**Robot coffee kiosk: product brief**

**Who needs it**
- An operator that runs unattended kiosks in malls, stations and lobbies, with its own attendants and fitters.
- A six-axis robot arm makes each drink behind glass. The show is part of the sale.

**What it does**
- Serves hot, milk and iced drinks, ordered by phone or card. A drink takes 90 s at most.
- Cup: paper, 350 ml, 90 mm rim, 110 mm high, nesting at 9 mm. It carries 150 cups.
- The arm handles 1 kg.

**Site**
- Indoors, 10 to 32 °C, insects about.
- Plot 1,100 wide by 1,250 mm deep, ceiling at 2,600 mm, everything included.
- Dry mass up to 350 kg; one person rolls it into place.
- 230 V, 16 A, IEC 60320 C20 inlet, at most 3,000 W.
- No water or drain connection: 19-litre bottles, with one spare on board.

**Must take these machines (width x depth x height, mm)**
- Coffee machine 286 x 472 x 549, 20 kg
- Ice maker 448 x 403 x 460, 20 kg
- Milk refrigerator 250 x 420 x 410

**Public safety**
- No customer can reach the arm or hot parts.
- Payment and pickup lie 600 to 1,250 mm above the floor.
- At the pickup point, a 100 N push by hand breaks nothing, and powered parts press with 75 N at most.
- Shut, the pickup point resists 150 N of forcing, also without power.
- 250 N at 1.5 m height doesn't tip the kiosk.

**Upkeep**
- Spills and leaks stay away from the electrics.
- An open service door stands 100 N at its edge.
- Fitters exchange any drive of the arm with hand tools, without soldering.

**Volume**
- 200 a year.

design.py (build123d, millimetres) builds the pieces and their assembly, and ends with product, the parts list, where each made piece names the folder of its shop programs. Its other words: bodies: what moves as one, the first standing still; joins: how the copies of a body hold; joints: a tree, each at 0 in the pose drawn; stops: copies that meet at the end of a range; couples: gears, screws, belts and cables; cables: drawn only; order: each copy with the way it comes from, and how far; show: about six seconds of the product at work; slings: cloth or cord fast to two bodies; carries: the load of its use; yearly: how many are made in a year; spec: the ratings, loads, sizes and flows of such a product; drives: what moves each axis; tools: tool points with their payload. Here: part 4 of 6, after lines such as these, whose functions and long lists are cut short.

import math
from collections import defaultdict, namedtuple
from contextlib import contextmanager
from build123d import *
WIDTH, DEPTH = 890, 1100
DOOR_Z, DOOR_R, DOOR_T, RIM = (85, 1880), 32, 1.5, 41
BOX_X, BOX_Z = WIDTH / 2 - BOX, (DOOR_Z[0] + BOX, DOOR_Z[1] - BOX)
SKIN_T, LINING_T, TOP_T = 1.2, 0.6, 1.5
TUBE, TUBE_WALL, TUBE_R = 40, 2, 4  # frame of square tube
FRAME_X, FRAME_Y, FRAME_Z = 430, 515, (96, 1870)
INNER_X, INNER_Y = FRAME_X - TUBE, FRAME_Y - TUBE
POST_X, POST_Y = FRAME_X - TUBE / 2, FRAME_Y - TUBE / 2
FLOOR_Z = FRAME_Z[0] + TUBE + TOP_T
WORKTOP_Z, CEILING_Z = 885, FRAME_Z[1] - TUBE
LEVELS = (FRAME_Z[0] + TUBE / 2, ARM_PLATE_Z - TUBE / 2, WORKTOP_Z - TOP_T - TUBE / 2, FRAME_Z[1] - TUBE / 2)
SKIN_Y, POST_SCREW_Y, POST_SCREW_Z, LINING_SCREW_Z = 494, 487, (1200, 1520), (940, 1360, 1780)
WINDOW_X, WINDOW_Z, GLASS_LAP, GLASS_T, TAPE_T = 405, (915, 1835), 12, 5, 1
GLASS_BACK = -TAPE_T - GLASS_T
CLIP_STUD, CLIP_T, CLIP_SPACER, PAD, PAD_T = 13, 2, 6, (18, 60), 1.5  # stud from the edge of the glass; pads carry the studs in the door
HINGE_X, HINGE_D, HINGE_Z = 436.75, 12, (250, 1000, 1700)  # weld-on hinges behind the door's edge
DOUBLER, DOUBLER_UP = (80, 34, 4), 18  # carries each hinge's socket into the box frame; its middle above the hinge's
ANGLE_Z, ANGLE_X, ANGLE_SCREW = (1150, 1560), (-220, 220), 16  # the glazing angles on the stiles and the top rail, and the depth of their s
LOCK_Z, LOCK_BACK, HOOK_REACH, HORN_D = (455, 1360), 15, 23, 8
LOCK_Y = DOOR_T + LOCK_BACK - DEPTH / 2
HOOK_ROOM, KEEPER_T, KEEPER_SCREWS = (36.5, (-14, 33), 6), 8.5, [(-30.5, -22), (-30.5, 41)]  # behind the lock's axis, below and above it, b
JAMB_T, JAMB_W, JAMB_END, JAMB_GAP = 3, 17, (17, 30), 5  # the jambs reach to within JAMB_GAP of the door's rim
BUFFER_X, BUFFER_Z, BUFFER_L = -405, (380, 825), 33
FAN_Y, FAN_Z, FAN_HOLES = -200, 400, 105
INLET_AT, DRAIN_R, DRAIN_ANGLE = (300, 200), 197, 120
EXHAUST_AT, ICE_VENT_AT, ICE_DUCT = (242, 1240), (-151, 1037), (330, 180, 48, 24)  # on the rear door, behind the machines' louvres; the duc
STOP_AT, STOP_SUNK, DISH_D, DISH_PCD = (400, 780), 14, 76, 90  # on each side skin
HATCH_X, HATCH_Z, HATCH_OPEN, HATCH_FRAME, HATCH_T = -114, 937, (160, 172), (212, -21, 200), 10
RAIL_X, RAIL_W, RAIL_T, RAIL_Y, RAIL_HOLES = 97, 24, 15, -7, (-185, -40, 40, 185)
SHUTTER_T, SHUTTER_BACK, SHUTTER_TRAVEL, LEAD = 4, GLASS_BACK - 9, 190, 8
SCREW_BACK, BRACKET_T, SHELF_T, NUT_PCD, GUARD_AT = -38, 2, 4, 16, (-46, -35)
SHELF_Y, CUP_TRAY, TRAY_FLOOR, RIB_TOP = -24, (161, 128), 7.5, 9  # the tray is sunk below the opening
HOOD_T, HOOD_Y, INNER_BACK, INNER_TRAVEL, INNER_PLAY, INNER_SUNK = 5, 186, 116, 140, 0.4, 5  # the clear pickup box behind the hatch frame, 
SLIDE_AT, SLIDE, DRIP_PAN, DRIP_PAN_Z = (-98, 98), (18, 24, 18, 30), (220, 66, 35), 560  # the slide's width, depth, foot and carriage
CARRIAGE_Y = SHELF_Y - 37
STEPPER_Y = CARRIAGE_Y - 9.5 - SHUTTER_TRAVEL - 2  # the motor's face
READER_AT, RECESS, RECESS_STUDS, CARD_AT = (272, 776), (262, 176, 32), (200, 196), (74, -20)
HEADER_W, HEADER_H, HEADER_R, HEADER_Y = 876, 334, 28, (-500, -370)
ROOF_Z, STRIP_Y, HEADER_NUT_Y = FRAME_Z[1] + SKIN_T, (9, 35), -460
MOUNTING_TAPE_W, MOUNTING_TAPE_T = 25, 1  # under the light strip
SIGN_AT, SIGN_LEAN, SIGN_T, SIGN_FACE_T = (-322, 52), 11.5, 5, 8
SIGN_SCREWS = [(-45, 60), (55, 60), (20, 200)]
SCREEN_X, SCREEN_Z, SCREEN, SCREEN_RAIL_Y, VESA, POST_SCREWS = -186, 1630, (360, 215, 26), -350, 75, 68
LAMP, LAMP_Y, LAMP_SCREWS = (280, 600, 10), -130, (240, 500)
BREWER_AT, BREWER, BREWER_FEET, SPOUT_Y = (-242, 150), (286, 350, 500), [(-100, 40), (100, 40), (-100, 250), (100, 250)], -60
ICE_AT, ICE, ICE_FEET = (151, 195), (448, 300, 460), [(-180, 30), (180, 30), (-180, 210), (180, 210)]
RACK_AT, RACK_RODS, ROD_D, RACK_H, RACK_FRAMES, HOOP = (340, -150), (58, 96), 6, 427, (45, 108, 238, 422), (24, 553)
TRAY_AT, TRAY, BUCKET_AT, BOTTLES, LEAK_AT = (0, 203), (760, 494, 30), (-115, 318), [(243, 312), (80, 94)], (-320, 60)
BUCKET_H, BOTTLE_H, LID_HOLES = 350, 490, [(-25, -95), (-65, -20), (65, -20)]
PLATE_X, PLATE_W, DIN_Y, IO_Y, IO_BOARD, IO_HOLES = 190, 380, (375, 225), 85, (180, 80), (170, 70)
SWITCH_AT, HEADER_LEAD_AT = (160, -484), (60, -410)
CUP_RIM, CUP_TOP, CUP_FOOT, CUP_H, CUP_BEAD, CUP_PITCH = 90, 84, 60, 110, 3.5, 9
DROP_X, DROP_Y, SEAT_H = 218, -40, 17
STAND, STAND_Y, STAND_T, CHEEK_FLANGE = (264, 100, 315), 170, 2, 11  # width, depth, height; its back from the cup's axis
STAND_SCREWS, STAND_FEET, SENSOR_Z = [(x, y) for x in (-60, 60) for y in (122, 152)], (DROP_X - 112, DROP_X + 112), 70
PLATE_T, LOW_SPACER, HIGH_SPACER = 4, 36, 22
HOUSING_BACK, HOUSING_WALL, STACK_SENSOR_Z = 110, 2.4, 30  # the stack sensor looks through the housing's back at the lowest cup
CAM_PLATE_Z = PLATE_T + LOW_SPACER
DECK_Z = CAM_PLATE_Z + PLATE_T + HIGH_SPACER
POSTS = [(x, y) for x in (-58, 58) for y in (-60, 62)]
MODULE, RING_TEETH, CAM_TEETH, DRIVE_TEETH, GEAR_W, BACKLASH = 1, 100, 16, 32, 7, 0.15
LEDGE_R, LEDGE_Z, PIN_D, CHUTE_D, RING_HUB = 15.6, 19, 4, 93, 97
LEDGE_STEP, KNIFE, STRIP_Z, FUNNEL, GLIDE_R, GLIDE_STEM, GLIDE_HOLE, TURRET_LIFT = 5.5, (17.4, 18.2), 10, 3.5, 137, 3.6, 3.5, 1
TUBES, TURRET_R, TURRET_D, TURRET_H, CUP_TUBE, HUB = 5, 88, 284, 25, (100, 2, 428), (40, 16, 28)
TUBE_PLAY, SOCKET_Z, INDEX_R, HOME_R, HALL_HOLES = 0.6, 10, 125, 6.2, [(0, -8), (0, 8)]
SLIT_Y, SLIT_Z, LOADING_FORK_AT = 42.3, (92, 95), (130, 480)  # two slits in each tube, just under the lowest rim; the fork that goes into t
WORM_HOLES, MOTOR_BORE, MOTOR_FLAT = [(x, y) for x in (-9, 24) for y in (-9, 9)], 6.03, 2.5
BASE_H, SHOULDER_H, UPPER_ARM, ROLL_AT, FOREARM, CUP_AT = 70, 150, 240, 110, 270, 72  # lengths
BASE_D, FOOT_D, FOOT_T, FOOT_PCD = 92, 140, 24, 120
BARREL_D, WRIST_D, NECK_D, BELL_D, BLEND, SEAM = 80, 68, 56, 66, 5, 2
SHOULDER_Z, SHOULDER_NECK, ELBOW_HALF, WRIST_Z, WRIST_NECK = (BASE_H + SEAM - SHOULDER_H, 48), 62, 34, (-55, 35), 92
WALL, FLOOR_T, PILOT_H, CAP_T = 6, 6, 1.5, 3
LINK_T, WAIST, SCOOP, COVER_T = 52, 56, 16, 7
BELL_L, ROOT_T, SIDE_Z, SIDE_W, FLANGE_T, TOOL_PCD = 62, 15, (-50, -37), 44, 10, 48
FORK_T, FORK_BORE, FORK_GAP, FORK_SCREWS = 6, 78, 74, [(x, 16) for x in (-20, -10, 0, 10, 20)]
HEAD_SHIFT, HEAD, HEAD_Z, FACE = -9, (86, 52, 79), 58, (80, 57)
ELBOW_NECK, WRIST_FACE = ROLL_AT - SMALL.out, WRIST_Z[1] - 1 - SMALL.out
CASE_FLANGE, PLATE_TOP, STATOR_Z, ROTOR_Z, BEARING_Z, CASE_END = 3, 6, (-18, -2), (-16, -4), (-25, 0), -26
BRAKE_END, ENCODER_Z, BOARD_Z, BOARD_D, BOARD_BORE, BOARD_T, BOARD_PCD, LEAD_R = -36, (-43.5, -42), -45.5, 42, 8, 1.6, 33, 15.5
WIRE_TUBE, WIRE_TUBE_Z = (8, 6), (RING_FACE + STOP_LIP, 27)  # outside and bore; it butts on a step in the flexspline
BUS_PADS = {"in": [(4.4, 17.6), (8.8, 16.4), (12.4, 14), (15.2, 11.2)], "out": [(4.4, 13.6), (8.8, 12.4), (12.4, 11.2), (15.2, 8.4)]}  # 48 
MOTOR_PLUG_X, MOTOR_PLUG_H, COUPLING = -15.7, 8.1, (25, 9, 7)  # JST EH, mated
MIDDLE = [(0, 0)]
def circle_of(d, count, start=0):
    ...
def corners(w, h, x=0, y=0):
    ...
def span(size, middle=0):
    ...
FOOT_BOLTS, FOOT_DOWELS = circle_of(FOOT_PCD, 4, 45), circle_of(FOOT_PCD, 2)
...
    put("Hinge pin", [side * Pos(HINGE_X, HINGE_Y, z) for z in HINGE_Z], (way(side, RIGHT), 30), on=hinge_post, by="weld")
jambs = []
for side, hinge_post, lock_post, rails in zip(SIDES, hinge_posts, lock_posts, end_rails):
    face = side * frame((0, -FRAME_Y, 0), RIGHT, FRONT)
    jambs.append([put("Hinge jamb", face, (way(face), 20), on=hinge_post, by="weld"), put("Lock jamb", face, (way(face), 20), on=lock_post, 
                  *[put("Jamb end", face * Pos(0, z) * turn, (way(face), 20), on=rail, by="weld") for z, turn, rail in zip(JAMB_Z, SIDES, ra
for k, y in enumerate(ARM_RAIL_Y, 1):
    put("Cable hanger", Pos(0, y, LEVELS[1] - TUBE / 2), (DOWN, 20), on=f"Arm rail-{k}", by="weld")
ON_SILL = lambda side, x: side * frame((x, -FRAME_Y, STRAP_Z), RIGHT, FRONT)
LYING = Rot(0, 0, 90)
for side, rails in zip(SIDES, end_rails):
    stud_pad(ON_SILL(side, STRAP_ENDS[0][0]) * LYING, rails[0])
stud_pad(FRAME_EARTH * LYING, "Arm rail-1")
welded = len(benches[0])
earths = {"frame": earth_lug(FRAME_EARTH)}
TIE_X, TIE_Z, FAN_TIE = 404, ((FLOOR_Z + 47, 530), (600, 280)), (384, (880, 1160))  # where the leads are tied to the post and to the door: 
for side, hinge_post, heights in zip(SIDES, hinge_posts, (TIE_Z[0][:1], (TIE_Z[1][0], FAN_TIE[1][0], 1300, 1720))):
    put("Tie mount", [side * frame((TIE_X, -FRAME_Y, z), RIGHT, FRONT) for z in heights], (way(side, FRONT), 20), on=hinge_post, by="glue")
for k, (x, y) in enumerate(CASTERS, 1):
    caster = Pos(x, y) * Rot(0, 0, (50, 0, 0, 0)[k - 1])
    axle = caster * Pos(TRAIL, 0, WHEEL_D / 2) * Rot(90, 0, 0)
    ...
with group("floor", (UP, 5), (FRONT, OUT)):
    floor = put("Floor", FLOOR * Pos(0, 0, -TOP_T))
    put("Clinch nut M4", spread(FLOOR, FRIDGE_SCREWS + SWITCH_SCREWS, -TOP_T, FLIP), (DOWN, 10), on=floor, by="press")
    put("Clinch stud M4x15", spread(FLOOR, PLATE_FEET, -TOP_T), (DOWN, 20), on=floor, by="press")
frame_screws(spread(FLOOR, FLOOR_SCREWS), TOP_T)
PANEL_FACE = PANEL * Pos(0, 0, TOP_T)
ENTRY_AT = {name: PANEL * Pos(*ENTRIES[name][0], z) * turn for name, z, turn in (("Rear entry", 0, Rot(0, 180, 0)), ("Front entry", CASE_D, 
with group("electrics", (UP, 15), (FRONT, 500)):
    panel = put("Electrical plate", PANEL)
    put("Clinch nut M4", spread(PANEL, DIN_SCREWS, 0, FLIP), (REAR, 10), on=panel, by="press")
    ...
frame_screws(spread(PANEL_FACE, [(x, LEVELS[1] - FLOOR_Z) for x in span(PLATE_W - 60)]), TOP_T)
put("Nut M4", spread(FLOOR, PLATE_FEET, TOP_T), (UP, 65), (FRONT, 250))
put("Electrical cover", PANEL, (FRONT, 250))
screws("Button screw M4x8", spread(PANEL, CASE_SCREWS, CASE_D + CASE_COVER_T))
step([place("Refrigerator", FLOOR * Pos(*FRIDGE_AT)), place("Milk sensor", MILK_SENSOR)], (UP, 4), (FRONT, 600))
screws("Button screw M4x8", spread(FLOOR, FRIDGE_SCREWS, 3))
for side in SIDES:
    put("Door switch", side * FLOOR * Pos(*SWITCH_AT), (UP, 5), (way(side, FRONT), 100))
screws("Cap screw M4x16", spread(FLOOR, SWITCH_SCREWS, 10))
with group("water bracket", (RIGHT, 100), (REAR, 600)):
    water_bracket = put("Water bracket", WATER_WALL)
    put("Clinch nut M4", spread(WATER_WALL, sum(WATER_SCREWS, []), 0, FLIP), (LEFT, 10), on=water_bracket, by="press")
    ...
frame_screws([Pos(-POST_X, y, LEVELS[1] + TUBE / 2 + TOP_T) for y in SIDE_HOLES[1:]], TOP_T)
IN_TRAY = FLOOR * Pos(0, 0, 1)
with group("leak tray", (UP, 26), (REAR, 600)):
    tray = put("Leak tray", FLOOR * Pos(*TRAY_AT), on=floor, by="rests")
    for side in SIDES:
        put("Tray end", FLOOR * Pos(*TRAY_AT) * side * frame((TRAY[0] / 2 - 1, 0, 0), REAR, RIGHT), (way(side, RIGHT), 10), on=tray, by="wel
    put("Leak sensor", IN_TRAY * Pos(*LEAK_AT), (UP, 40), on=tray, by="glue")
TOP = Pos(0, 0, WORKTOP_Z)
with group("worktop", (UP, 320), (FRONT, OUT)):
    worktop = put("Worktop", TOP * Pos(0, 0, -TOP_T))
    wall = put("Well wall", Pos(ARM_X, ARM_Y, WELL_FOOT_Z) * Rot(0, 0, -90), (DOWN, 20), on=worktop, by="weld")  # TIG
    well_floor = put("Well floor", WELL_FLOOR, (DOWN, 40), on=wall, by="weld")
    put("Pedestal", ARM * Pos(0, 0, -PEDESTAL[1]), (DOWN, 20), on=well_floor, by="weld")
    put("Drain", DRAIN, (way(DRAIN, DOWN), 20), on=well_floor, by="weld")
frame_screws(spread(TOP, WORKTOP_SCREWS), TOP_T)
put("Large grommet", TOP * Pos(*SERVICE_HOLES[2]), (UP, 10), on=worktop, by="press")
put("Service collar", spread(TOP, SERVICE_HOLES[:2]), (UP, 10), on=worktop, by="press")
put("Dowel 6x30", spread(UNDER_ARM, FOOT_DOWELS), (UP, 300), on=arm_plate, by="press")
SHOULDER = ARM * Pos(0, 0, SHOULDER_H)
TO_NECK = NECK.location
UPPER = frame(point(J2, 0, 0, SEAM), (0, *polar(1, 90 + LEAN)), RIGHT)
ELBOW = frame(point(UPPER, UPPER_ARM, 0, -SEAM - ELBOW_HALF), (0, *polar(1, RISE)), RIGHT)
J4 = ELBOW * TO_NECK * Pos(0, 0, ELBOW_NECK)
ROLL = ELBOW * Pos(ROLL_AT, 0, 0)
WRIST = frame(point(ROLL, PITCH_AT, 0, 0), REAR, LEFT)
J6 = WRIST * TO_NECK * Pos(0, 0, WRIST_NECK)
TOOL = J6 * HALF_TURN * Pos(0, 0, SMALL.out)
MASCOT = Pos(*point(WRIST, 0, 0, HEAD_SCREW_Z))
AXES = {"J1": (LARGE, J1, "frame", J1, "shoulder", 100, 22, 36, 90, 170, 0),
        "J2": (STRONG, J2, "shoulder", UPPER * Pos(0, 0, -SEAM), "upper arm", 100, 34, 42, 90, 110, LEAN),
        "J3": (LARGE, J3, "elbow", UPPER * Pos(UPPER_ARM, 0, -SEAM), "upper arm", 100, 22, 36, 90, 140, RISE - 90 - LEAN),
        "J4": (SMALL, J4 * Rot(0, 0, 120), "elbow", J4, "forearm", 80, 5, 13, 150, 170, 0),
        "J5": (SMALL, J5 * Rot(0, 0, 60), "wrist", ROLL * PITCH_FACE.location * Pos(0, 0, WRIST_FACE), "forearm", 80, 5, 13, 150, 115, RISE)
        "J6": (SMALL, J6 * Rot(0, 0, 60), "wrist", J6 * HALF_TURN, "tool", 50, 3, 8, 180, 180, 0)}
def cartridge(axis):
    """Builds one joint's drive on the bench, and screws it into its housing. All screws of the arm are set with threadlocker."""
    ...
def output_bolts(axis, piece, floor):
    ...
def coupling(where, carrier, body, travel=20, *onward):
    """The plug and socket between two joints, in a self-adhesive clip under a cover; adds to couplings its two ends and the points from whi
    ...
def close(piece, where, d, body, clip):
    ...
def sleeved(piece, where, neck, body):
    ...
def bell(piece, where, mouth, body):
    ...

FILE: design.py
with group("arm", (UP, 300), (FRONT, OUT)):
    base = put("Base", ARM)
    put("Foot seal", ARM * Pos(0, 0, RING_STEP[1] / 2), (DOWN, 10), on=base, by="press")
    cartridge("J1")
    put("Shoulder", SHOULDER, (UP, 50), body="shoulder")
    output_bolts("J1", "Cap screw M4x12", FLOOR_T)
    cartridge("J2")
    close("Shoulder cap", SHOULDER * Pos(0, 0, SHOULDER_Z[1]), BASE_D, "shoulder", Pos(-16, 0) * LYING)
    upper_arm = put("Upper arm", UPPER, (RIGHT, 50), body="upper arm")
    coupling(UPPER * Pos(UPPER_ARM / 2, 0, SCOOP + 4), upper_arm, "upper arm", 40)
    output_bolts("J2", "Cap screw M4x12", FLOOR_T)
    with group("elbow", (LEFT, 120)):
        sleeved("Elbow", ELBOW, J4, "elbow")
        cartridge("J3")
        cartridge("J4")
        close("Elbow cap", ELBOW * Pos(0, 0, -ELBOW_HALF) * FLIP, BARREL_D, "elbow", LYING)
    output_bolts("J3", "Cap screw M4x12", FLOOR_T)
    put("Upper arm seal", UPPER * Pos(0, 0, LINK_T), (RIGHT, 10), body="upper arm", on=upper_arm, by="glue")
    put("Upper arm cover", UPPER * Pos(0, 0, LINK_T), (RIGHT, 20), body="upper arm")
    screws("Button screw M2.5x8", spread(UPPER, COVER_SCREWS, LINK_T + 3), "upper arm")
    forearm = bell("Forearm", ROLL, ROLL * TO_NECK, "forearm")
    output_bolts("J4", "Cap screw M3x20", ROOT_T)
    put("Port plug", ROLL * TEST_PORT.location, (way(ROLL * TEST_PORT.location), 20), body="forearm", on=forearm, by="glue")
    coupling(ROLL * Pos(PITCH_AT / 2, 0, SIDE_Z[0] + FLOOR_T + 2) * FLIP * HALF_TURN, forearm, "forearm")  # its smaller half toward the roll joint, so that it passes CROSS_WAY
    put("Small face seal", ROLL * PITCH_FACE.location * Pos(0, 0, WRIST_Z[1]), (RIGHT, 80), body="forearm", on=forearm, by="press")
    with group("wrist", (RIGHT, 100)):
        sleeved("Wrist", WRIST, J6, "wrist")
        cartridge("J6")  # first, so that its plug can be drawn through the wrist
        cartridge("J5")
        close("Wrist cap", WRIST * Pos(0, 0, WRIST_Z[0]) * FLIP, WRIST_D, "wrist", Pos(0, 4))
        put("Neck", MASCOT, (UP, 30), body="wrist")
        head = put("Head", MASCOT, (UP, 20), body="wrist")
        put("Cap screw M5x45", MASCOT * Pos(0, 0, HEAD_Z + 10), (UP, 125), body="wrist")
        put("Crest", MASCOT * Pos(HEAD_X, 0, HEAD_Z + HEAD[2]), (UP, 15), body="wrist", on=head, by="glue")
        put("Visor", MASCOT * Plane.XZ.location * Pos(HEAD_X, 0, HEAD[1] / 2 - 2), (FRONT, 20), body="wrist", on=head, by="glue")
    output_bolts("J5", "Cap screw M3x12", FLOOR_T)
    SIDE_COVER = ROLL * Pos(0, 0, SIDE_Z[0]) * FLIP
    put("Forearm seal", SIDE_COVER, (LEFT, 10), body="forearm", on=forearm, by="glue")
    put("Forearm cover", SIDE_COVER, (LEFT, 20), body="forearm")
    screws("Button screw M3x8", spread(SIDE_COVER, SIDE_SCREWS, 3), "forearm")
    flange = bell("Tool flange", TOOL, TOOL, "tool")
    output_bolts("J6", "Cap screw M3x12", FLOOR_T)
    CLAMP = TOOL * Pos(0, 0, FLANGE_T)
    FORK = CLAMP * Pos(0, FORK_T / 2, 0) * Rot(90, 0, 0)
    put("Dowel 3x8", spread(CLAMP, TOOL_PIN, -4), (REAR, 10), body="tool", on=flange, by="press")
    put("Fork clamp", CLAMP, (REAR, 20), body="tool")
    screws("Cap screw M4x16", spread(CLAMP, TOOL_SCREWS, CLAMP_T), "tool")
    fork = put("Cup fork", FORK, (REAR, 30), body="tool")
    screws("Cap screw M3x12", spread(FORK, FORK_SCREWS, 0, FLIP), "tool")
put("Cap screw M8x35", spread(UNDER_ARM, FOOT_BOLTS, 0, FLIP), (DOWN, 80), (RIGHT, 600))
coupling(UNDER_ARM * Pos(-45, 0) * FLIP, arm_plate, "frame", 80, (RIGHT, 600))
CUP_POINT = point(CLAMP, 0, 0, CUP_AT)
CUP_HANG = (CUP_H - CUP_BEAD) * (FORK_BORE - CUP_FOOT) / (CUP_TOP - CUP_FOOT) - FORK_T / 2
put("Cup", Pos(*CUP_POINT) * Pos(0, 0, -CUP_HANG), (UP, 120), body="tool", on=fork, by="rests")

# ---- cup magazine
DROP = TOP * Pos(DROP_X, DROP_Y)
SEPARATOR = DROP * Pos(0, 0, STAND[2])
GEARS = SEPARATOR * Pos(0, 0, CAM_PLATE_Z + PLATE_T)
TURRET = SEPARATOR * Pos(0, TURRET_R, DECK_Z + PLATE_T)
seat_cup = put("Cup seat", DROP, (UP, 30))
screws("Button screw M4x10", spread(DROP, MIDDLE, -TOP_T, FLIP), travel=60)
put("Cup", DROP * Pos(0, 0, SEAT_H), (UP, 30), on=seat_cup, by="rests")
STAND_SENSOR = DROP * frame((0, STAND_Y, SENSOR_Z), RIGHT, FRONT)
STACK_SENSOR = SEPARATOR * frame((0, HOUSING_BACK + HOUSING_WALL, STACK_SENSOR_Z), RIGHT, FRONT)


def cup_sensor(where, wall):
    put("Photo sensor", where * Pos(0, 0, 8), (REAR, 20))
    screws("Sensor nut", [where * Pos(0, 0, wall)])
    screws("Sensor nut", [where * FLIP], travel=30)


with group("stand", (UP, 15), (RIGHT, 500)):
    stand = put("Stand", DROP * Pos(0, STAND_Y))
    for outward, z in ((RIGHT, 0), (LEFT, STAND[2])):
        put("Stand cheek", DROP * frame((outward[0] * (STAND[0] / 2 - STAND_T), STAND_Y, z), REAR, outward), (outward, 10), on=stand, by="weld")
    cup_sensor(STAND_SENSOR, STAND_T)
frame_screws(spread(TOP, STAND_RAIL_SCREWS, STAND_T), STAND_T + TOP_T)
screws("Button screw M4x8", spread(TOP, STAND_BOLTS, -TOP_T, FLIP), travel=60)
screws("Nut M4", spread(TOP, STAND_BOLTS, STAND_T))


def gearmotor(piece, where, name):
    case, shaft = place(f"{piece} gearmotor", where), place(f"{piece} motor shaft", where, name)
    step([case, shaft], (DOWN, 30))
    screws("Countersunk screw M3x8", spread(where, WORM_HOLES, PLATE_T))
    hinge(name, "frame", where)
    return [case, shaft]


def set_screw(where, z, body):
    put("Set screw", where * Pos(8.5, 0, z) * Rot(0, 90, 0), (way(where, RIGHT), 25), body=body)


with group("magazine", (UP, 20), (RIGHT, 500)):
    put("Separator base", SEPARATOR)
    put("Cup outlet", SEPARATOR, (DOWN, 20))
    screws("Button screw M3x6", spread(SEPARATOR, OUTLET_SCREWS, -3, FLIP))
    put("Low spacer", spread(SEPARATOR, POSTS, PLATE_T), (UP, 20))
    with group("cams", (UP, 60)):
        cam_plate = put("Cam plate", GEARS * Pos(0, 0, -PLATE_T))
        put("Dowel 4x30", spread(GEARS, CAM_PINS, -PLATE_T), (UP, 20), on=cam_plate, by="press")
        DRIVE = GEARS * CAM_MOTOR
        drives.append({"joint": "cup drop", "by": gearmotor("Cam", DRIVE * Pos(0, 0, -PLATE_T), "cup drop"), "rated": 1, "peak": 1, "speed": 90})  # held there by the driver's current limit
        ring_gear = put("Ring gear", GEARS, (UP, 40), body="ring gear")
        hinge("ring gear", "frame", GEARS)
        pinion = put("Drive pinion", DRIVE, (UP, 40), body="cup drop")
        put("Home magnet", spread(DRIVE, HOME_MAGNETS, 13), (UP, 10), body="cup drop", on=pinion, by="glue")  # one for each turn of the cams
        set_screw(DRIVE, 11, "cup drop")
        couples.append({"follows": "ring gear", "drive": "cup drop", "ratio": -DRIVE_TEETH / RING_TEETH, "between": [ring_gear, pinion]})
        for k, (x, y) in enumerate(CAM_PINS, 1):
            cam = GEARS * Pos(x, y) * Rot(0, 0, math.degrees(math.atan2(-y, -x)))
            couples.append({"follows": f"cam {k}", "drive": "ring gear", "ratio": -RING_TEETH / CAM_TEETH, "between": [put("Cup cam", cam, (UP, 40), body=f"cam {k}"), ring_gear]})
            hinge(f"cam {k}", "frame", cam)
    put("High spacer", spread(GEARS, POSTS), (UP, 30))
    with group("housing", (UP, 80)):
        put("Separator housing", SEPARATOR * Pos(0, 0, PLATE_T))
        cup_sensor(STACK_SENSOR, HOUSING_WALL)  # set to 120 mm, between the cup and the housing's front
    with group("deck", (UP, 50)):
        deck = put("Deck", SEPARATOR * Pos(0, 0, DECK_Z))
        drives.append({"joint": "turret", "by": gearmotor("Turret", SEPARATOR * TURRET_MOTOR * Pos(0, 0, DECK_Z), "turret"), "rated": 2, "peak": 2.5, "speed": 30})
        put("Glide", spread(SEPARATOR, GLIDES, DECK_Z + PLATE_T), (UP, 15), on=deck, by="press")
        put("Hall switch", spread(SEPARATOR, HALL_AT, DECK_Z - 3), (DOWN, 10))
        screws("Button screw M3x6", spread(SEPARATOR, HALL_SCREWS, DECK_Z - 3, FLIP))
    screws("Cap screw M4x70", spread(SEPARATOR, POSTS, 0, FLIP))
    put("Thrust washer", TURRET, (UP, 30))
    SPIDER = TURRET * Pos(0, 0, TURRET_LIFT)
    put("Turret hub", SPIDER * HALF_TURN, (UP, 30), body="turret")
    set_screw(SPIDER * HALF_TURN, 8, "turret")
    with group("turret", (UP, 40)):
        turret_base = put("Turret base", SPIDER, body="turret")
        put("Index magnet", spread(SPIDER, INDEX_MAGNETS), (DOWN, 10), body="turret", on=turret_base, by="glue")
    screws("Cap screw M4x20", spread(SPIDER, HUB_SCREWS, TURRET_H), "turret")
    sockets = [SPIDER * Pos(x, y, SOCKET_Z) * Rot(0, 0, math.degrees(math.atan2(y, x))) for x, y in TUBE_PLACES]
    tubes = put("Cup tube", sockets, (UP, 30), body="turret", on=turret_base, by="rests")  # with the loading fork in its slits, each lifts out with its cups: three by the front door, two by the rear
    put("Front cup stack", GEARS * Pos(0, 0, LEDGE_Z + CUP_BEAD - CUP_H), (UP, 600), body="stack 1")
    hinge("stack 1", "frame", GEARS * Pos(0, 0, LEDGE_Z), lifts_off=True)
    for k, (name, foot) in enumerate(zip(("Right", "Rear", "Rear", "Left"), spread(TURRET, TUBE_PLACES[1:])), 2):
        put(f"{name} cup stack", foot, (UP, 600), body=f"stack {k}")
        joints.append({"name": f"stack {k}", "type": "slide", "on": "turret", "moves": f"stack {k}", "at": point(foot, 0, 0, CUP_H), "axis": UP, "range": [0, 20], "loose": True})
    with group("turret lid", (UP, 20)):
        lid = put("Turret lid", SPIDER * Pos(0, 0, SOCKET_Z + CUP_TUBE[2]), body="turret", on=tubes, by="rests")
        put("Turret ring", SPIDER * Pos(0, 0, SOCKET_Z + CUP_TUBE[2] - 5), (DOWN, 10), body="turret", on=lid, by="glue")
screws("Button screw M4x6", spread(SEPARATOR, STAND_SCREWS, -STAND_T, FLIP), travel=30)

# ---- rack, coffee machine and ice maker
RACK = TOP * Pos(*RACK_AT)
with group("rack", (UP, 15), (RIGHT, 300)):
    rods = put("Rack rod", [RACK * Pos(x, y, 0.5) * Rot(0, 0, 180 * (x < 0)) for x, y in corners(*RACK_RODS)])
    rack_frames = [put("Rack frame", RACK * Pos(0, 0, z), (DOWN, z + 10), on=rods, by="weld") for z in RACK_FRAMES[::-1]]  # TIG
    put("Rack foot", RACK, (DOWN, 20), on=rods, by="weld")
    put("Rack hoop", RACK * Pos(0, -(RACK_RODS[1] + 14 + ROD_D) / 2), (FRONT, 20), on=rack_frames, by="weld")
screws("Button screw M4x6", spread(RACK, RACK_FEET, -TOP_T, FLIP), travel=60)
COFFEE = TOP * Pos(*BREWER_AT)
(brow_y, brow_z), (crown_y, crown_z) = BREWER_BROW
DISPLAY = COFFEE * frame((0, (brow_y + crown_y) / 2, (brow_z + crown_z) / 2), RIGHT, (0, brow_z - crown_z, crown_y - brow_y))
HOPPER = COFFEE * Pos(0, 0, BREWER[2])
step([place("Coffee machine", COFFEE), place("Coffee display", DISPLAY), place("Bean hopper", HOPPER), place("Hopper lid", HOPPER), place("Drip tray", COFFEE)], (UP, 15), (REAR, 550))
put("Ice maker", TOP * Pos(*ICE_AT), (UP, 15), (REAR, 450))
screws("Cap screw M6x10", spread(TOP, MACHINE_SCREWS, -TOP_T, FLIP), travel=60)

# ---- ceiling and screen
CEILING = Pos(0, 0, CEILING_Z)
for side in (FRONT, REAR):
    put("Grommet", frame((HEADER_LEAD_AT[0], SCREEN_RAIL_Y + side[1] * TUBE / 2, LEVELS[3]), RIGHT, side), (side, 10), on="Screen rail-1", by="press")
with group("ceiling", (DOWN, 2), (FRONT, 10), (DOWN, 1), (FRONT, OUT)):
    ceiling = put("Ceiling", CEILING)
    put("Grommet", CEILING * Pos(*SCREEN_LEAD_AT), (UP, 10), on=ceiling, by="press")
    put("Large grommet", CEILING * Pos(*RISER_AT), (UP, 10), on=ceiling, by="press")
    put("Lamp", CEILING * Pos(0, LAMP_Y, -LINING_T), (DOWN, 60))
    screws("Button screw M4x6", spread(CEILING, LAMP_BOLTS))
frame_screws(spread(CEILING, CEILING_SCREWS, -LINING_T, FLIP), LINING_T, travel=60)
MONITOR = frame((SCREEN_X, SCREEN_RAIL_Y - TUBE / 2, SCREEN_Z), RIGHT, FRONT)
with group("screen", (DOWN, 10), (FRONT, 300)):
    screen_post = put("Screen post", Pos(SCREEN_X, SCREEN_RAIL_Y))
    put("Post plate", Pos(SCREEN_X, SCREEN_RAIL_Y, SCREEN_POST_Z[1]), (UP, 20), on=screen_post, by="weld")
    put("Screen plate", MONITOR, (FRONT, 20), on=screen_post, by="weld")
    put("Grommet", frame((SCREEN_X, SCREEN_RAIL_Y + TUBE / 2, POST_LEAD_Z), RIGHT, REAR), (REAR, 10), on=screen_post, by="press")
    put("Screen", MONITOR * Pos(0, 0, POST_PLATE_T), (FRONT, 20))
    screws("Button screw M4x8", spread(MONITOR, corners(VESA, VESA), 0, FLIP))
frame_screws(spread(WORLD, POST_BOLTS, SCREEN_POST_Z[1], FLIP), POST_PLATE_T + LINING_T)

# ---- water and waste: the bucket and the bottle in use stand right behind the rear door
BOTTLE, SPARE, BUCKET = (IN_TRAY * Pos(*at) for at in (*BOTTLES, BUCKET_AT))
BUCKET_TOP = BUCKET * Pos(0, 0, BUCKET_H)
put("Water bottle", SPARE, (UP, 35), (REAR, 600), on=tray, by="rests")
with group("bottle", (UP, 35), (REAR, 400)):
    put("Suction lance", BOTTLE, (UP, BOTTLE_H), on=put("Water bottle", BOTTLE, on=tray, by="rests"), by="rests")
with group("bucket", (UP, 35), (REAR, 400)):
    bucket, bucket_lid = put("Waste bucket", BUCKET, on=tray, by="rests"), place("Bucket lid", BUCKET_TOP)
    step([bucket_lid, place("Float switch", BUCKET_TOP)], (UP, 80))
    joins.append([bucket_lid, bucket, "rests"])

# ---- doors
DOOR = frame((0, DOOR_T - DEPTH / 2, 0), RIGHT, FRONT)
HATCH = DOOR * Pos(HATCH_X, HATCH_Z)
SPINDLE = HATCH * Pos(0, 0, SCREW_BACK) * Rot(-90, 0, 0)
STEPPER = SPINDLE * Pos(0, 0, STEPPER_Y)
READER = DOOR * Pos(*READER_AT)
GUARD, HATCH_TRAY = (HATCH * Pos(x, y, z) * Rot(-90, 0, 0) for x, y, z in ((GUARD_AT[0], 0, GUARD_AT[1]), (0, SHELF_Y, 0)))
SHELF_SENSOR = HATCH_TRAY * frame((BASIN_X, -SHELF_CUP, SENSOR_H), REAR, LEFT)
DOOR_SLIDE, HOOD_TOP = HATCH_TRAY * Pos(*SLIDE_AT), HATCH_TRAY * Pos(0, 0, HOOD_Y - SHELF_Y)
CURTAIN, PAN = HOOD_TOP * Pos(0, CURTAIN_Y, HOOD_T), Pos(HATCH_X, DOOR_T - DEPTH / 2, DRIP_PAN_Z)
PAN_SENSOR = PAN * Pos(80, DRIP_PAN[1] / 2, 1)
CLIPS = [DOOR * Pos(x, GLASS_Z[0] - CLIP_STUD) * LYING for x in (-320, 70)]
# the places of the glazing angles on each member of the box frame
ANGLES = {"Hinge stile": [Pos(BOX_X, z) * HALF_TURN for z in ANGLE_Z], "Lock stile": [Pos(-BOX_X, z) for z in ANGLE_Z], "Door rail": [Pos(x, BOX_Z[1]) * Rot(0, 0, -90) for x in ANGLE_X]}
ANGLE_AXIS = Pos(0, 0, -ANGLE_SCREW) * Rot(0, 90, 0)
RAIL_STUDS = [(x, RAIL_Y + RAIL_HOLES[0]) for x in span(2 * RAIL_X)]
LOCK_OPEN, slings = 94, []


@contextmanager
def door(name, k):
    """Skin, rims, box frame and hinge sockets are welded and coated first; the door is hung open, and its strap and the keepers of its locks are set last. With the strap undone it lifts off again."""
    side, at = SIDES[k], SIDES[k] * DOOR
    pivot = side * Pos(HINGE_X, HINGE_Y, HINGE_Z[1])
    put("Door seal", side * frame((0, -FRAME_Y - JAMB_T, sum(DOOR_Z) / 2), RIGHT, FRONT), (way(at), 20), on=jambs[k], by="glue")
    with group(name, (UP, 30), (way(side, RIGHT), 100), turn={"at": point(pivot, 0, 0, 0), "axis": UP, "angle": DOOR_OPEN}):
        skin = put(("Front skin", "Rear skin")[k], at, body=name)
        hinge_rim, lock_rim = (put(rim, at, (way(at, DOWN), 20), body=name, on=skin, by="weld") for rim in ("Hinge rim", "Lock rim"))
        doublers = put("Hinge doubler", [side * frame((WIDTH / 2 - DOOR_T, DOOR_T - DEPTH / 2, z + DOUBLER_UP), UP, LEFT) for z in HINGE_Z], (way(at, DOWN), 50), body=name, on=[skin, hinge_rim], by="weld")
        members = []
        for piece, where, rims in (("Hinge stile", at, [hinge_rim, *doublers]), ("Lock stile", at, [lock_rim]), ("Door rail", at, [hinge_rim, lock_rim]), ("Door rail", at * Pos(0, sum(DOOR_Z)) * HALF_TURN, [hinge_rim, lock_rim])):
            with group(f"{name} member {len(members) + 1}", (way(at, DOWN), 50)):
                members.append(put(piece, where, body=name, on=[skin, *rims, *members[:2] * (piece == "Door rail")], by="weld"))
                if k == 0 and where is at:
                    nuts = [at * angle * ANGLE_AXIS * Pos(0, 0, -DOOR_T) * FLIP for angle in ANGLES[piece]]
                    put("Clinch nut M4", nuts, (way(nuts[0]), 8), body=name, on=members[-1], by="press")
        for z, doubler in zip(HINGE_Z, doublers):
            put("Hinge socket", side * Pos(HINGE_X, HINGE_Y, z), (way(at, DOWN), 30), body=name, on=[hinge_rim, doubler], by="weld")
        earth, strap_stud = at * Pos(*DOOR_EARTH_AT[k]) * FLIP, at * Pos(STRAP_ENDS[1][0], STRAP_Z) * FLIP * LYING
        for where in (earth, strap_stud):
            stud_pad(where, skin, name)
        buffers = [at * Pos(BUFFER_X, z) * FLIP for z in BUFFER_Z]
        for where in buffers:
            stud_pad(where, skin, name, "Clinch stud M4x8")
        yield skin
        for buffer in put("Door buffer", [where * Pos(0, 0, PAD_T) for where in buffers], (way(at, DOWN), 40), body=name):
            stops.append({"joint": name, "at": 0, "between": [buffer, lock_posts[k]]})
        earths[name] = earth_lug(earth, name)
        put("Tie mount", at * Pos(TIE_X, TIE_Z[k][1]) * FLIP, (way(at, DOWN), 60), body=name, on=skin, by="glue")
        put("Switch magnet", at * Pos(SWITCH_AT[0], FLOOR_Z + 11) * FLIP, (way(at, DOWN), 30), body=name, on=skin, by="glue")
        for j, z in enumerate(LOCK_Z):
            lock, body = side * frame((-WIDTH / 2, LOCK_Y, z), FRONT, LEFT), f"{name} lock {j + 1}"
            barrel, knob = place("Lock barrel", lock, name), place(("Front lock core", "Rear lock core")[k], lock, body)
            step([barrel, knob], (way(lock), 25))
            put("Lock nut", lock * Pos(0, 0, -DOOR_T) * FLIP, (way(lock, DOWN), 11.6), (way(at, DOWN), 60), body=name)
            hook = put("Lock hook", lock * Pos(0, 0, -13), (way(lock, DOWN), 3.2), (way(at, DOWN), 60), body=body)
            screws("Button screw M4x6", [lock * Pos(0, 0, -13) * FLIP], body, 24)
            hinge(body, name, lock, DOWN, range=[0, LOCK_OPEN], holds_by=[barrel, knob])
            stops.extend([{"joint": body, "at": 0, "between": [hook, f"Keeper-{len(places['Lock hook'])}"]}, {"joint": body, "at": LOCK_OPEN, "between": [hook, skin]}])
    for keeper in (side * frame((-FRAME_X, LOCK_Y, z), FRONT, LEFT) for z in LOCK_Z):  # screwed from inside the cabinet; the wide holes let each be set to its hook
        put("Keeper", keeper, (DOWN, 18), (way(side, REAR), 25), (way(keeper), 40))
        put("Button screw M4x10", spread(keeper, KEEPER_SCREWS, -TUBE_WALL, FLIP), (way(keeper, DOWN), 50), (UP, 200), (way(side, REAR), 45), (way(keeper), 100))
    strap = place("Door strap", side * Pos(0, 0, STRAP_Z))
    step([strap], in_place="tied")
    slings.append([strap, "frame", name])
    for stud, body in ((ON_SILL(side, STRAP_ENDS[0][0]), "frame"), (strap_stud, name)):
        seat = stud * Pos(0, 0, PAD_T + STRAP_T)
        for piece, z in (("Strap washer", 0), ("Nut M4", 1)):
            put(piece, seat * Pos(0, 0, z), (way(seat), 14), (UP, 70), (way(side, REAR), 70), (way(side, RIGHT), 450), body=body)
    hinge(name, "frame", pivot, range=[0, DOOR_OPEN], after={f"{name} lock {j}": 90 for j in (1, 2)})

with door("rear door", 1) as skin:
    BACK = HALF_TURN * DOOR
    ICE_VENT, EXHAUST = BACK * Pos(*ICE_VENT_AT) * FLIP, BACK * Pos(*EXHAUST_AT, -MESH_T)
    duct = [put("Ice duct", ICE_VENT * turn, (FRONT, 60), body="rear door", on=skin, by="weld") for turn in SIDES]
    lining = put("Rear lining", BACK * Pos(0, 0, -LINING_T), (FRONT, 60), body="rear door", on=skin, by="glue")
    put("Ice vent mesh", ICE_VENT, (FRONT, 60), body="rear door", on=skin, by="glue")
    put("Duct seal", ICE_VENT * Pos(0, 0, ICE_DUCT[2]), (FRONT, 20), body="rear door", on=duct, by="glue")
    for piece in ("Fan mesh", "Fan"):
        put(piece, EXHAUST, (FRONT, 60), body="rear door")
    screws("Button screw M4x10", spread(BACK, corners(FAN_HOLES, FAN_HOLES, *EXHAUST_AT), SKIN_T), "rear door")
    put("Tie mount", BACK * Pos(FAN_TIE[0], FAN_TIE[1][1], -LINING_T) * FLIP, (FRONT, 60), body="rear door", on=lining, by="glue")
    for piece, (z, _) in zip(("Low vent mesh", "High vent mesh"), VENTS):
        put(piece, BACK * Pos(0, z, -MESH_T), (FRONT, 60), body="rear door", on=skin, by="glue")
    put("Mains inlet", BACK * Pos(*INLET_AT), (FRONT, 60), body="rear door")
    screws("Button screw M3x6", spread(BACK, [(x, INLET_AT[1]) for x in span(42, INLET_AT[0])], SKIN_T), "rear door")

with door("front door", 0) as skin:
    on_door = dict(body="front door")
    short = CLIPS + spread(READER, corners(*RECESS_STUDS), 0, Rot(0, 0, 90)) + spread(HATCH, STEPPER_STUDS) + [DOOR * Pos(*LOADING_FORK_AT)]
    for stud, at in [("Clinch stud M4x15", at * FLIP) for at in short] + [("Clinch stud M4x25", at) for at in spread(HATCH, RAIL_STUDS, 0, FLIP)]:
        stud_pad(at, skin, "front door", stud)
    put("Glazing tape", DOOR * Pos(0, 0, -TAPE_T), (REAR, 60), on=skin, by="glue", **on_door)
    put("Setting block", [at * Pos(0, 0, -PAD_T) * FLIP for at in CLIPS], (REAR, 60), **on_door)
    put("Window", DOOR * Pos(0, 0, GLASS_BACK), (REAR, 60), **on_door)
    put("Stud spacer", spread(HATCH, RAIL_STUDS, GLASS_BACK), (REAR, 60), **on_door)
    for k, at in enumerate(clip * Pos(0, 0, -PAD_T - CLIP_SPACER) * FLIP for clip in CLIPS):
        with group(f"glazing clip {k + 1}", (REAR, 60)):
            put("Clip pad", at * FLIP, (FRONT, 10), on=put("Glazing clip", at, **on_door), by="glue", **on_door)
        screws("Nut M4", [at * Pos(0, 0, CLIP_T)], **on_door)
    for k, at in enumerate(DOOR * angle for angle in sum(ANGLES.values(), [])):
        with group(f"glazing angle {k + 1}", (REAR, 60)):
            put("Clip pad", at * Pos(3 - CLIP_STUD, 0, -PAD_T - CLIP_SPACER), (FRONT, 10), on=put("Glazing angle", at, **on_door), by="glue", **on_door)
        screws("Button screw M4x8", [at * ANGLE_AXIS * Pos(0, 0, DOOR_T)], **on_door)
    with group("reader", (REAR, 70)):
        put("Reader recess", READER, **on_door)
        put("Card reader", READER * Pos(*CARD_AT, RECESS_Z[1]), (FRONT, 60), **on_door)
        screws("Button screw M3x10", spread(READER, CARD_SCREWS, RECESS_Z[0], FLIP), **on_door)
    screws("Nut M4", spread(READER, corners(*RECESS_STUDS), RECESS_Z[2], FLIP), **on_door)
    put("Hatch frame", HATCH * Pos(0, 0, -TAPE_T), (FRONT, 20), **on_door)
    put("Glass sleeve", spread(HATCH, FRAME_SCREWS, GLASS_BACK), (REAR, 20), **on_door)
    with group("shutter", (REAR, 70)):
        put("Shutter", HATCH * Pos(0, 0, SHUTTER_BACK), body="shutter")
        carriage = put("Shutter carriage", HATCH, (REAR, 20), body="shutter")
        screws("Button screw M4x10", spread(HATCH, CARRIAGE_SCREWS, SHUTTER_BACK + SHUTTER_T), "shutter")
        screws("Nut M4", spread(HATCH, CARRIAGE_SCREWS, SHUTTER_BACK - BRACKET_T, FLIP), "shutter", 8)
        put("Shutter tag", GUARD * Pos(0, 0, CARRIAGE_Y + BRACKET_T), (REAR, 40), body="shutter")
        screws("Button screw M4x8", spread(GUARD, GUARD_HOLES, CARRIAGE_Y, FLIP), "shutter")
        for x, turn in ((RAIL_X, WORLD), (-RAIL_X, HALF_TURN)):
            put("Shutter rail", HATCH * Pos(x, RAIL_Y, GLASS_BACK) * turn, ((math.copysign(1, x), 0, 0), 30), **on_door)
        LEAD_NUT = SPINDLE * Pos(0, 0, CARRIAGE_Y)
        lead_nut = put("Lead nut", LEAD_NUT, (UP, 45), (REAR, 40), body="shutter")
        screws("Button screw M3x6", spread(LEAD_NUT, NUT_SCREWS, 0, FLIP), "shutter")
    screws("Nut M4", spread(HATCH, RAIL_STUDS, SHELF_BACK, FLIP), **on_door)
    bracket = put("Stepper bracket", HATCH, (REAR, 70), **on_door)
    screws("Nut M4", spread(HATCH, STEPPER_STUDS, -PAD_T - BRACKET_T, FLIP), **on_door)
    stepper, lead_screw = place("Stepper", STEPPER, "front door"), place("Lead screw", STEPPER, "lead screw")
    step([stepper, lead_screw], (DOWN, 250), (REAR, 70))
    screws("Button screw M3x6", spread(STEPPER, corners(31, 31), BRACKET_T), **on_door)
    with group("shelf", (REAR, 70)):
        shelf = put("Hatch shelf", HATCH, **on_door)
        put("Shutter switch", GUARD * Pos(0, 0, SHELF_Y - SHELF_T) * FLIP, (DOWN, 20), **on_door)
        screws("Countersunk screw M4x10", spread(GUARD, GUARD_HOLES, SHELF_Y), **on_door)
        put("Cup tray", HATCH_TRAY, (UP, 5), (REAR, 150), **on_door)
        screws("Button screw M4x12", spread(HATCH_TRAY, [(x, -z) for x, z in TRAY_SCREWS], -SHELF_T, FLIP), **on_door)
    screws("Cap screw M3x30", spread(HATCH, FRAME_SCREWS, SHELF_BACK - SHELF_T, FLIP), **on_door)
    with group("hood", (UP, 30), (REAR, 180)):
        hood_roof = put("Hood roof", HOOD_TOP, **on_door)
        put("Hood wall", [HATCH_TRAY * frame((x, 0, 0), REAR, RIGHT) for x in (-HOOD_X, HOOD_X - HOOD_T)], (DOWN, 20), on=hood_roof, by="glue", **on_door)  # solvent cement
        put("Hand curtain", CURTAIN, (UP, 20), **on_door)
        screws("Button screw M3x12", spread(CURTAIN, CURTAIN_SCREWS, 8), **on_door)
        put("Inner door", HATCH * Pos(0, 0, -INNER_BACK - HOOD_T), (DOWN, 30), (REAR, 40), body="inner door")
    for side in (LEFT, RIGHT):
        screws("Button screw M4x12", [HATCH_TRAY * frame((side[0] * HOOD_X, y, SENSOR_H), REAR, side) for y in WALL_SCREWS], **on_door)
    put("Photo sensor", SHELF_SENSOR, (RIGHT, 30), **on_door)
    screws("Sensor nut", [SHELF_SENSOR * Pos(0, 0, BASIN_X - HOOD_X) * FLIP * LYING], travel=35, **on_door)
    door_drive = [place("Door slide", DOOR_SLIDE, "front door"), place("Slide carriage", DOOR_SLIDE, "inner door")]
    step(door_drive, (LEFT, 40))
    screws("Button screw M3x10", spread(DOOR_SLIDE, SLIDE_SCREWS, -SHELF_T, FLIP), **on_door)
    screws("Button screw M3x10", [DOOR_SLIDE * frame((0, SLIDE_FACE + HOOD_T, SLIDE[2] + z), RIGHT, REAR) for z in INNER_SCREWS], "inner door")
    with group("drip pan", (REAR, 90)):
        put("Leak sensor", PAN_SENSOR, (UP, 40), on=put("Drip pan", PAN, on=skin, by="glue", **on_door), by="glue", **on_door)  # bonded and sealed to the skin
    PARKED = DOOR * Pos(*LOADING_FORK_AT, -PAD_T) * Rot(0, 180, 0)
    put("Loading fork", PARKED, (REAR, 30), **on_door)
    screws("Knurled nut", [PARKED * Pos(0, 0, 2)], **on_door)
joints.append({"name": "inner door", "type": "slide", "on": "front door", "moves": "inner door", "at": point(DOOR_SLIDE, 0, 0, SLIDE[2] + SLIDE[3] / 2), "axis": UP, "range": [0, INNER_TRAVEL]})
drives.append({"joint": "inner door", "by": door_drive, "rated": 15, "peak": 30, "speed": 70})  # its screw locks itself, so that it can't be pushed up
stops.extend({"joint": "inner door", "at": at, "between": door_drive} for at in (0, INNER_TRAVEL))
joints.append({"name": "shutter", "type": "slide", "on": "front door", "moves": "shutter", "at": point(HATCH, 0, 0, SHUTTER_BACK), "axis": DOWN, "range": [0, SHUTTER_TRAVEL]})
hinge("lead screw", "front door", STEPPER)
couples.append({"follows": "lead screw", "drive": "shutter", "ratio": 360 / LEAD, "between": [lead_screw, lead_nut], "unit": True})
# The current is held down so that it can't crush a finger. The brake closes without current, and its 0.3 Nm hold the shutter against 235 N.
drives.append({"joint": "shutter", "by": [stepper, lead_screw], "rated": 30, "peak": 50, "speed": 100, "brake": True})
stops.extend([{"joint": "shutter", "at": 0, "between": [carriage, shelf]}, {"joint": "shutter", "at": SHUTTER_TRAVEL, "between": [lead_nut, stepper]}])

# ---- linings and skins
for side in SIDES:
    with group(f"lining {len(places['Side lining']) + 1}", (way(side, RIGHT), 60)):
        lining = put("Side lining", side * frame((INNER_X, 0, 0), REAR, RIGHT))
        if side is HALF_TURN:
            put("Wall panel", frame((-INNER_X, 0, 0), REAR, RIGHT), (RIGHT, 20), on=lining, by="glue")
    for y in (-1, 1):
        frame_screws([side * frame((POST_X, y * (INNER_Y - LINING_T), z), UP, (0, -y, 0)) for z in LINING_SCREW_Z], LINING_T)
SKINS = [side * frame((FRAME_X, 0, 0), REAR, RIGHT) for side in SIDES]
STOP_BUTTONS = [skin * Pos(*STOP_AT, -STOP_SUNK) for skin in SKINS]
for k, (skin, button) in enumerate(zip(SKINS, STOP_BUTTONS), 1):
    with group(f"side {k}", (way(skin), 100)):
        put("Side skin", skin)
        put("Fan mesh", skin * Pos(FAN_Y, FAN_Z, -MESH_T), (way(skin, DOWN), 20))
        put("Fan", skin * Pos(FAN_Y, FAN_Z, -MESH_T), (way(skin, DOWN), 20))
        screws("Button screw M4x10", spread(skin, FAN_SCREWS, SKIN_T))
        put("Stop dish", skin * Pos(*STOP_AT), (way(skin, DOWN), 20))
        screws("Button screw M4x8", spread(skin, shifted(DISH_SCREWS, STOP_AT), SKIN_T))
        put("Stop button", button, (way(skin), 70))
        put("Stop button nut", button * Pos(0, 0, -3) * FLIP, (way(skin, DOWN), 50))
    frame_screws(spread(skin, SKIN_SCREWS, SKIN_T), SKIN_T)

# ---- roof and header
ROOF = Pos(0, 0, ROOF_Z)
HEADER = frame((0, HEADER_Y[0], ROOF_Z), RIGHT, FRONT)
with group("roof", (UP, 40)):
    roof = put("Roof", ROOF * Pos(0, 0, -SKIN_T))
    put("Grommet", ROOF * Pos(*HEADER_LEAD_AT), (UP, 10), on=roof, by="press")
    with group("header", (UP, 30)):
        header_face = put("Header face", HEADER)
        put("Clinch nut M4", spread(HEADER * SIGN, SIGN_SCREWS, -SKIN_T, FLIP), (REAR, 10), on=header_face, by="press")
        put("Clinch nut M4", spread(ROOF, HEADER_NUTS, SKIN_T), (UP, 10), on=header_face, by="press")
        band = put("Header band", HEADER, (UP, 360), on=header_face, by="weld")
        put("Header back", frame((0, HEADER_Y[1], ROOF_Z), LEFT, REAR), (REAR, 20), on=band, by="weld")  # its foot points rearward, under the screws in the screen rail
        put("Light bar", HEADER * Pos(0, sum(STRIP_Y) / 2, -SKIN_T - 8), (REAR, 60), (DOWN, 60), on=header_face, by="glue")
        tape = put("Mounting tape", HEADER, (FRONT, 20), on=header_face, by="glue")
        put("Light strip", HEADER * Pos(0, 0, MOUNTING_TAPE_T), (FRONT, 20), on=tape, by="glue")
        sign = put("Sign back", HEADER * SIGN, (FRONT, 20))
        screws("Countersunk screw M4x10", spread(HEADER * SIGN, SIGN_SCREWS, SIGN_T))
        for piece, at in (("Sign cup", WORLD), ("Sign rim", WORLD), ("Sign lid", WORLD), ("Sign heart", Pos(*HEART_AT) * Rot(0, 0, -SIGN_LEAN))):
            put(piece, HEADER * SIGN * Pos(0, 0, SIGN_T) * at, (FRONT, 20), on=sign, by="glue")
    screws("Button screw M4x8", spread(ROOF, HEADER_NUTS, -SKIN_T, FLIP))
frame_screws(spread(ROOF, ROOF_SCREWS), SKIN_T)
frame_screws(spread(ROOF, HEADER_SCREWS, SKIN_T), 2 * SKIN_T)
benches[0][welded:welded] = riveting

# ================================================================ cables and hoses
# Rails: 230 V 16 A from the inlet through the leakage breaker to the terminal block, and from there to the refrigerator, both supplies and, through the mains contactor, the coffee machine (8.7 A) and ice maker;
#   48 V 10 A from the arm supply through the arm breaker (8 A, electronic, so that it trips on a supply that limits its current), two contactors in series and the brake chopper,
#   which starts the bus softly, holds 1000 uF and burns what the motors feed back above 52 V; 24 V 6.5 A from the control supply to the IO board, computer, router and safety relays;
#   24 V 3 A for the small drives from plug J12 of the IO board, through the contacts of the first safety relay.
# J1 to J6: motor (2.8, 2.4 or 1.8 A peak; about 9 A of the bus if all peak at once) and brake on plug J2 of the joint's own driver board, the encoder head's flat lead on J3.
#   The bus is four loose FEP cores that can twist, 2 x 1 mm2 and the CAN pair: soldered to each board, and joined between the boards by keyed couplings of 13 A, which lie under
#   the arm plate, the three caps and the two covers. The last board's leaving pads hold the 120 ohm resistor.
# Both stop buttons and both door switches: the first safety relay. It cuts the small drives (cams, turret, shutter with its brake, inner door, pump), drops the mains contactor and feeds the second relay.
# Shutter switch: the second safety relay, whose two outputs hold the 48 V contactors, and whose third contact lies in the inner door's motor lead. With the shutter open the arm's brakes are closed and
#   the inner door stays shut; and the shutter's brake is fed through the inner door's lower end switch, so that the two are never open together.
# IO board: cam motor J6, turret motor J7 (0.27 A each), shutter stepper (0.4 A) and brake (0.2 A) J8, inner door's motor (0.4 A) and end switches J14, pump J3, lamp and light bar J4, three fans J5,
#   cup sensors of the seat and the stack J9 (the turret steps on only when no cup hangs on the cams), and of the hatch J10;
#   both Hall switches and the shutter switch's signal J11, CAN J2; on J13 the suction lance's level switch, the bucket's float switch and the two leak sensors, each of which
#   stops the pump and the sale; on J15 the hand curtain, which stops and opens the shutter; on J16 the milk's probe and level switch: milk drinks are locked out when it is gone, or has been
#   over 7 C for 30 minutes, until an attendant resets them.
# Earth: from the terminal block to a stud on the electrical plate, one on the frame and one on each door; the machines by their own cords, whose earth cores pass the contactor unbroken.
# Computer: CAN to the IO board and the arm, Ethernet to the router, and one lead each to the screen, the card reader, the coffee machine and the ice maker.
# The ties that bundle the leads and hold them on their hangers and mounts, and the hoses' fittings, aren't drawn
BEND, MAINS, SIGNAL, EARTH, HOSE = 3.2, "black rubber", "grey plastic", "green plastic", "white plastic"  # radius of bends in diameters


def lead(d, finish, *course):
    """course: the corners, which are rounded; a body's name holds for the corners after it."""
    body, marks = "frame", []
    for item in course:
        if isinstance(item, str):
            body = item
        elif not marks or (Vector(item) - marks[-1][1]).length > 0.1:
            marks.append((body, Vector(item)))
    legs = [(b - a).normalized() for (_, a), (_, b) in zip(marks, marks[1:])]
    through = [(*marks[0], legs[0])]
    for (body, at), before, after in zip(marks[1:], legs, legs[1:]):
        cut = BEND * d * math.tan(math.radians(before.get_angle(after)) / 2)
        through += [(body, at - before * cut, before), (body, at + after * cut, after)] if cut > 0.1 else [(body, at, after)]
    cables.append({"d": d, "finish": finish, "through": [[body, scaled(at, 1), scaled(heading, 1)] for body, at, heading in [*through, (*marks[-1], legs[-1])]]})


def within(where, *points):
    return [point(where, *at) for at in points]


# ---- in the arm
BOARD_TOP = BOARD_Z - BOARD_T
PLUG_TOP, LOOP_Z, CHANNEL_Z = BOARD_TOP - MOTOR_PLUG_H, BOARD_TOP - 7, LINK_FLOOR + FLOOR_T + 8
CORES = ((1.7, "red plastic", (1, 1, 1)), (1.7, "black plastic", (-1, -1, 1)), (1, SIGNAL, (1, -1, -1)), (1, SIGNAL, (-1, 1, -1)))  # and where each lies in the bundle
IN_SHOULDER, IN_UPPER_ARM, IN_ELBOW, IN_FOREARM, IN_WRIST, UNDER_FOOT = couplings


def behind_motor(axis):
    s, at = AXES[axis][:2]
    return at * Pos(0, 0, -s.longer)


def bore(axis):
    """From a joint's board through its wire tube, where the cores twist."""
    s, at, fixed, _, moving = AXES[axis][:5]
    return [*within(behind_motor(axis), (0, 0, LOOP_Z), (0, 0, WIRE_TUBE_Z[0] + 2)), moving, point(at, 0, 0, s.out - 4)]


def tail(axis, end, *course):
    """The bus's four cores from their pads on a joint's board, side by side along the course."""
    back, fixed = behind_motor(axis), AXES[axis][2]
    for (d, finish, beside), (x, y) in zip(CORES, BUS_PADS[end]):
        shift = Vector(way(back, beside)) * 0.85
        lead(d, finish, fixed, *within(back, (x, -y, BOARD_TOP), (x, -y, LOOP_Z)), *[at if isinstance(at, str) else Vector(at) + shift for at in course])


for axis, (_, _, fixed, *_) in AXES.items():
    for k, (x, y) in enumerate(shifted(circle_of(1.9, 5, 20), LEAD_AT)):  # three phases, and the brake's two wires between them
        pin = 2.5 * (2 - k)
        lead(1, SIGNAL, fixed, *within(behind_motor(axis), (x, y, BRAKE_END if k % 2 else STATOR_Z[0]), (x, y, BOARD_TOP - 4), (-5, pin + 4, BOARD_TOP - 4), (-9, pin, PLUG_TOP - 3.5),
                                       (MOTOR_PLUG_X, pin, PLUG_TOP - 3.5), (MOTOR_PLUG_X, pin, PLUG_TOP)))
tail("J1", "in", *within(ARM, (8, -12, 0), (0, 0, -15)), *UNDER_FOOT[1])
tail("J1", "out", *bore("J1"), *within(SHOULDER, (0, 0, SHOULDER_FLOOR + 14), (-16, 22, 20)), *IN_SHOULDER[0])
tail("J2", "in", point(SHOULDER, -16, -22, 20), *IN_SHOULDER[1])
tail("J2", "out", *bore("J2"), *within(UPPER, (0, 0, CHANNEL_Z), (70, 0, CHANNEL_Z)), *IN_UPPER_ARM[0])
tail("J3", "in", *bore("J3"), *within(UPPER, (UPPER_ARM, 0, CHANNEL_Z), (UPPER_ARM - 70, 0, CHANNEL_Z)), *IN_UPPER_ARM[1])
tail("J3", "out", point(ELBOW, -4, -23, -22), *IN_ELBOW[0])
tail("J4", "in", point(ELBOW, 12, 23, -22), *IN_ELBOW[1])
tail("J4", "out", *bore("J4"), *within(ROLL, (CROSS_AT, 0, 0), (CROSS_AT, 0, SIDE_Z[0] + 4.5)), *IN_FOREARM[1])
tail("J5", "in", *bore("J5"), point(ROLL, PITCH_AT, 0, SIDE_Z[0] + 4.5), *IN_FOREARM[0])
tail("J5", "out", *within(WRIST, (0, 20, WRIST_FACE + LOOP_Z), (-19, 12, WRIST_FACE + LOOP_Z)), *IN_WRIST[0])
tail("J6", "in", *within(WRIST, (24.7, 0, -WRIST_LEAD), (24.7, 0, WRIST_FACE + BOARD_TOP)), *IN_WRIST[1])

# ---- on the electrical plate
DUCTS = (445, 310, 142, 17)  # heights of the runs above, between and below the units
TRUNK_Y, MAINS_Z, SIGNAL_Z, UNDER_TOP = 60, 515, 495, 800


def terminal(name, side, x, depth):
    """From the upper (1) or lower (-1) edge of a unit into the duct beside it."""
    row, _, _, high, _ = DIN_UNITS[name]
    return within(PANEL_FACE, (x, DIN_Y[row] + side * high / 2, depth), (x, DUCTS[row + (side < 0)], depth))


def io_plug(side, x):
    return within(PANEL_FACE, (x, IO_Y + side * (IO_BOARD[1] / 2 + 0.5), 14), (x, DUCTS[2 + (side < 0)], 14))


def position_plug(k):
    return within(PANEL_FACE, (IO_BOARD[0] / 2 + 0.5, IO_Y + 4 * k - 4, 14), (IO_BOARD[0] / 2 + 20 + 5 * k, IO_Y + 4 * k - 4, 14), (IO_BOARD[0] / 2 + 20 + 5 * k, DUCTS[2] + 4 * k - 4, 22))

def membrane(name, d):
    """The next free place in a cable entry, on its outer face; the mains cords take the last ones."""
    at = [at for at in ENTRIES[name][2] if at not in pierced[name]][-(d > 5)]
    pierced[name][at] = d
    return point(ENTRY_AT[name], *at, 0)
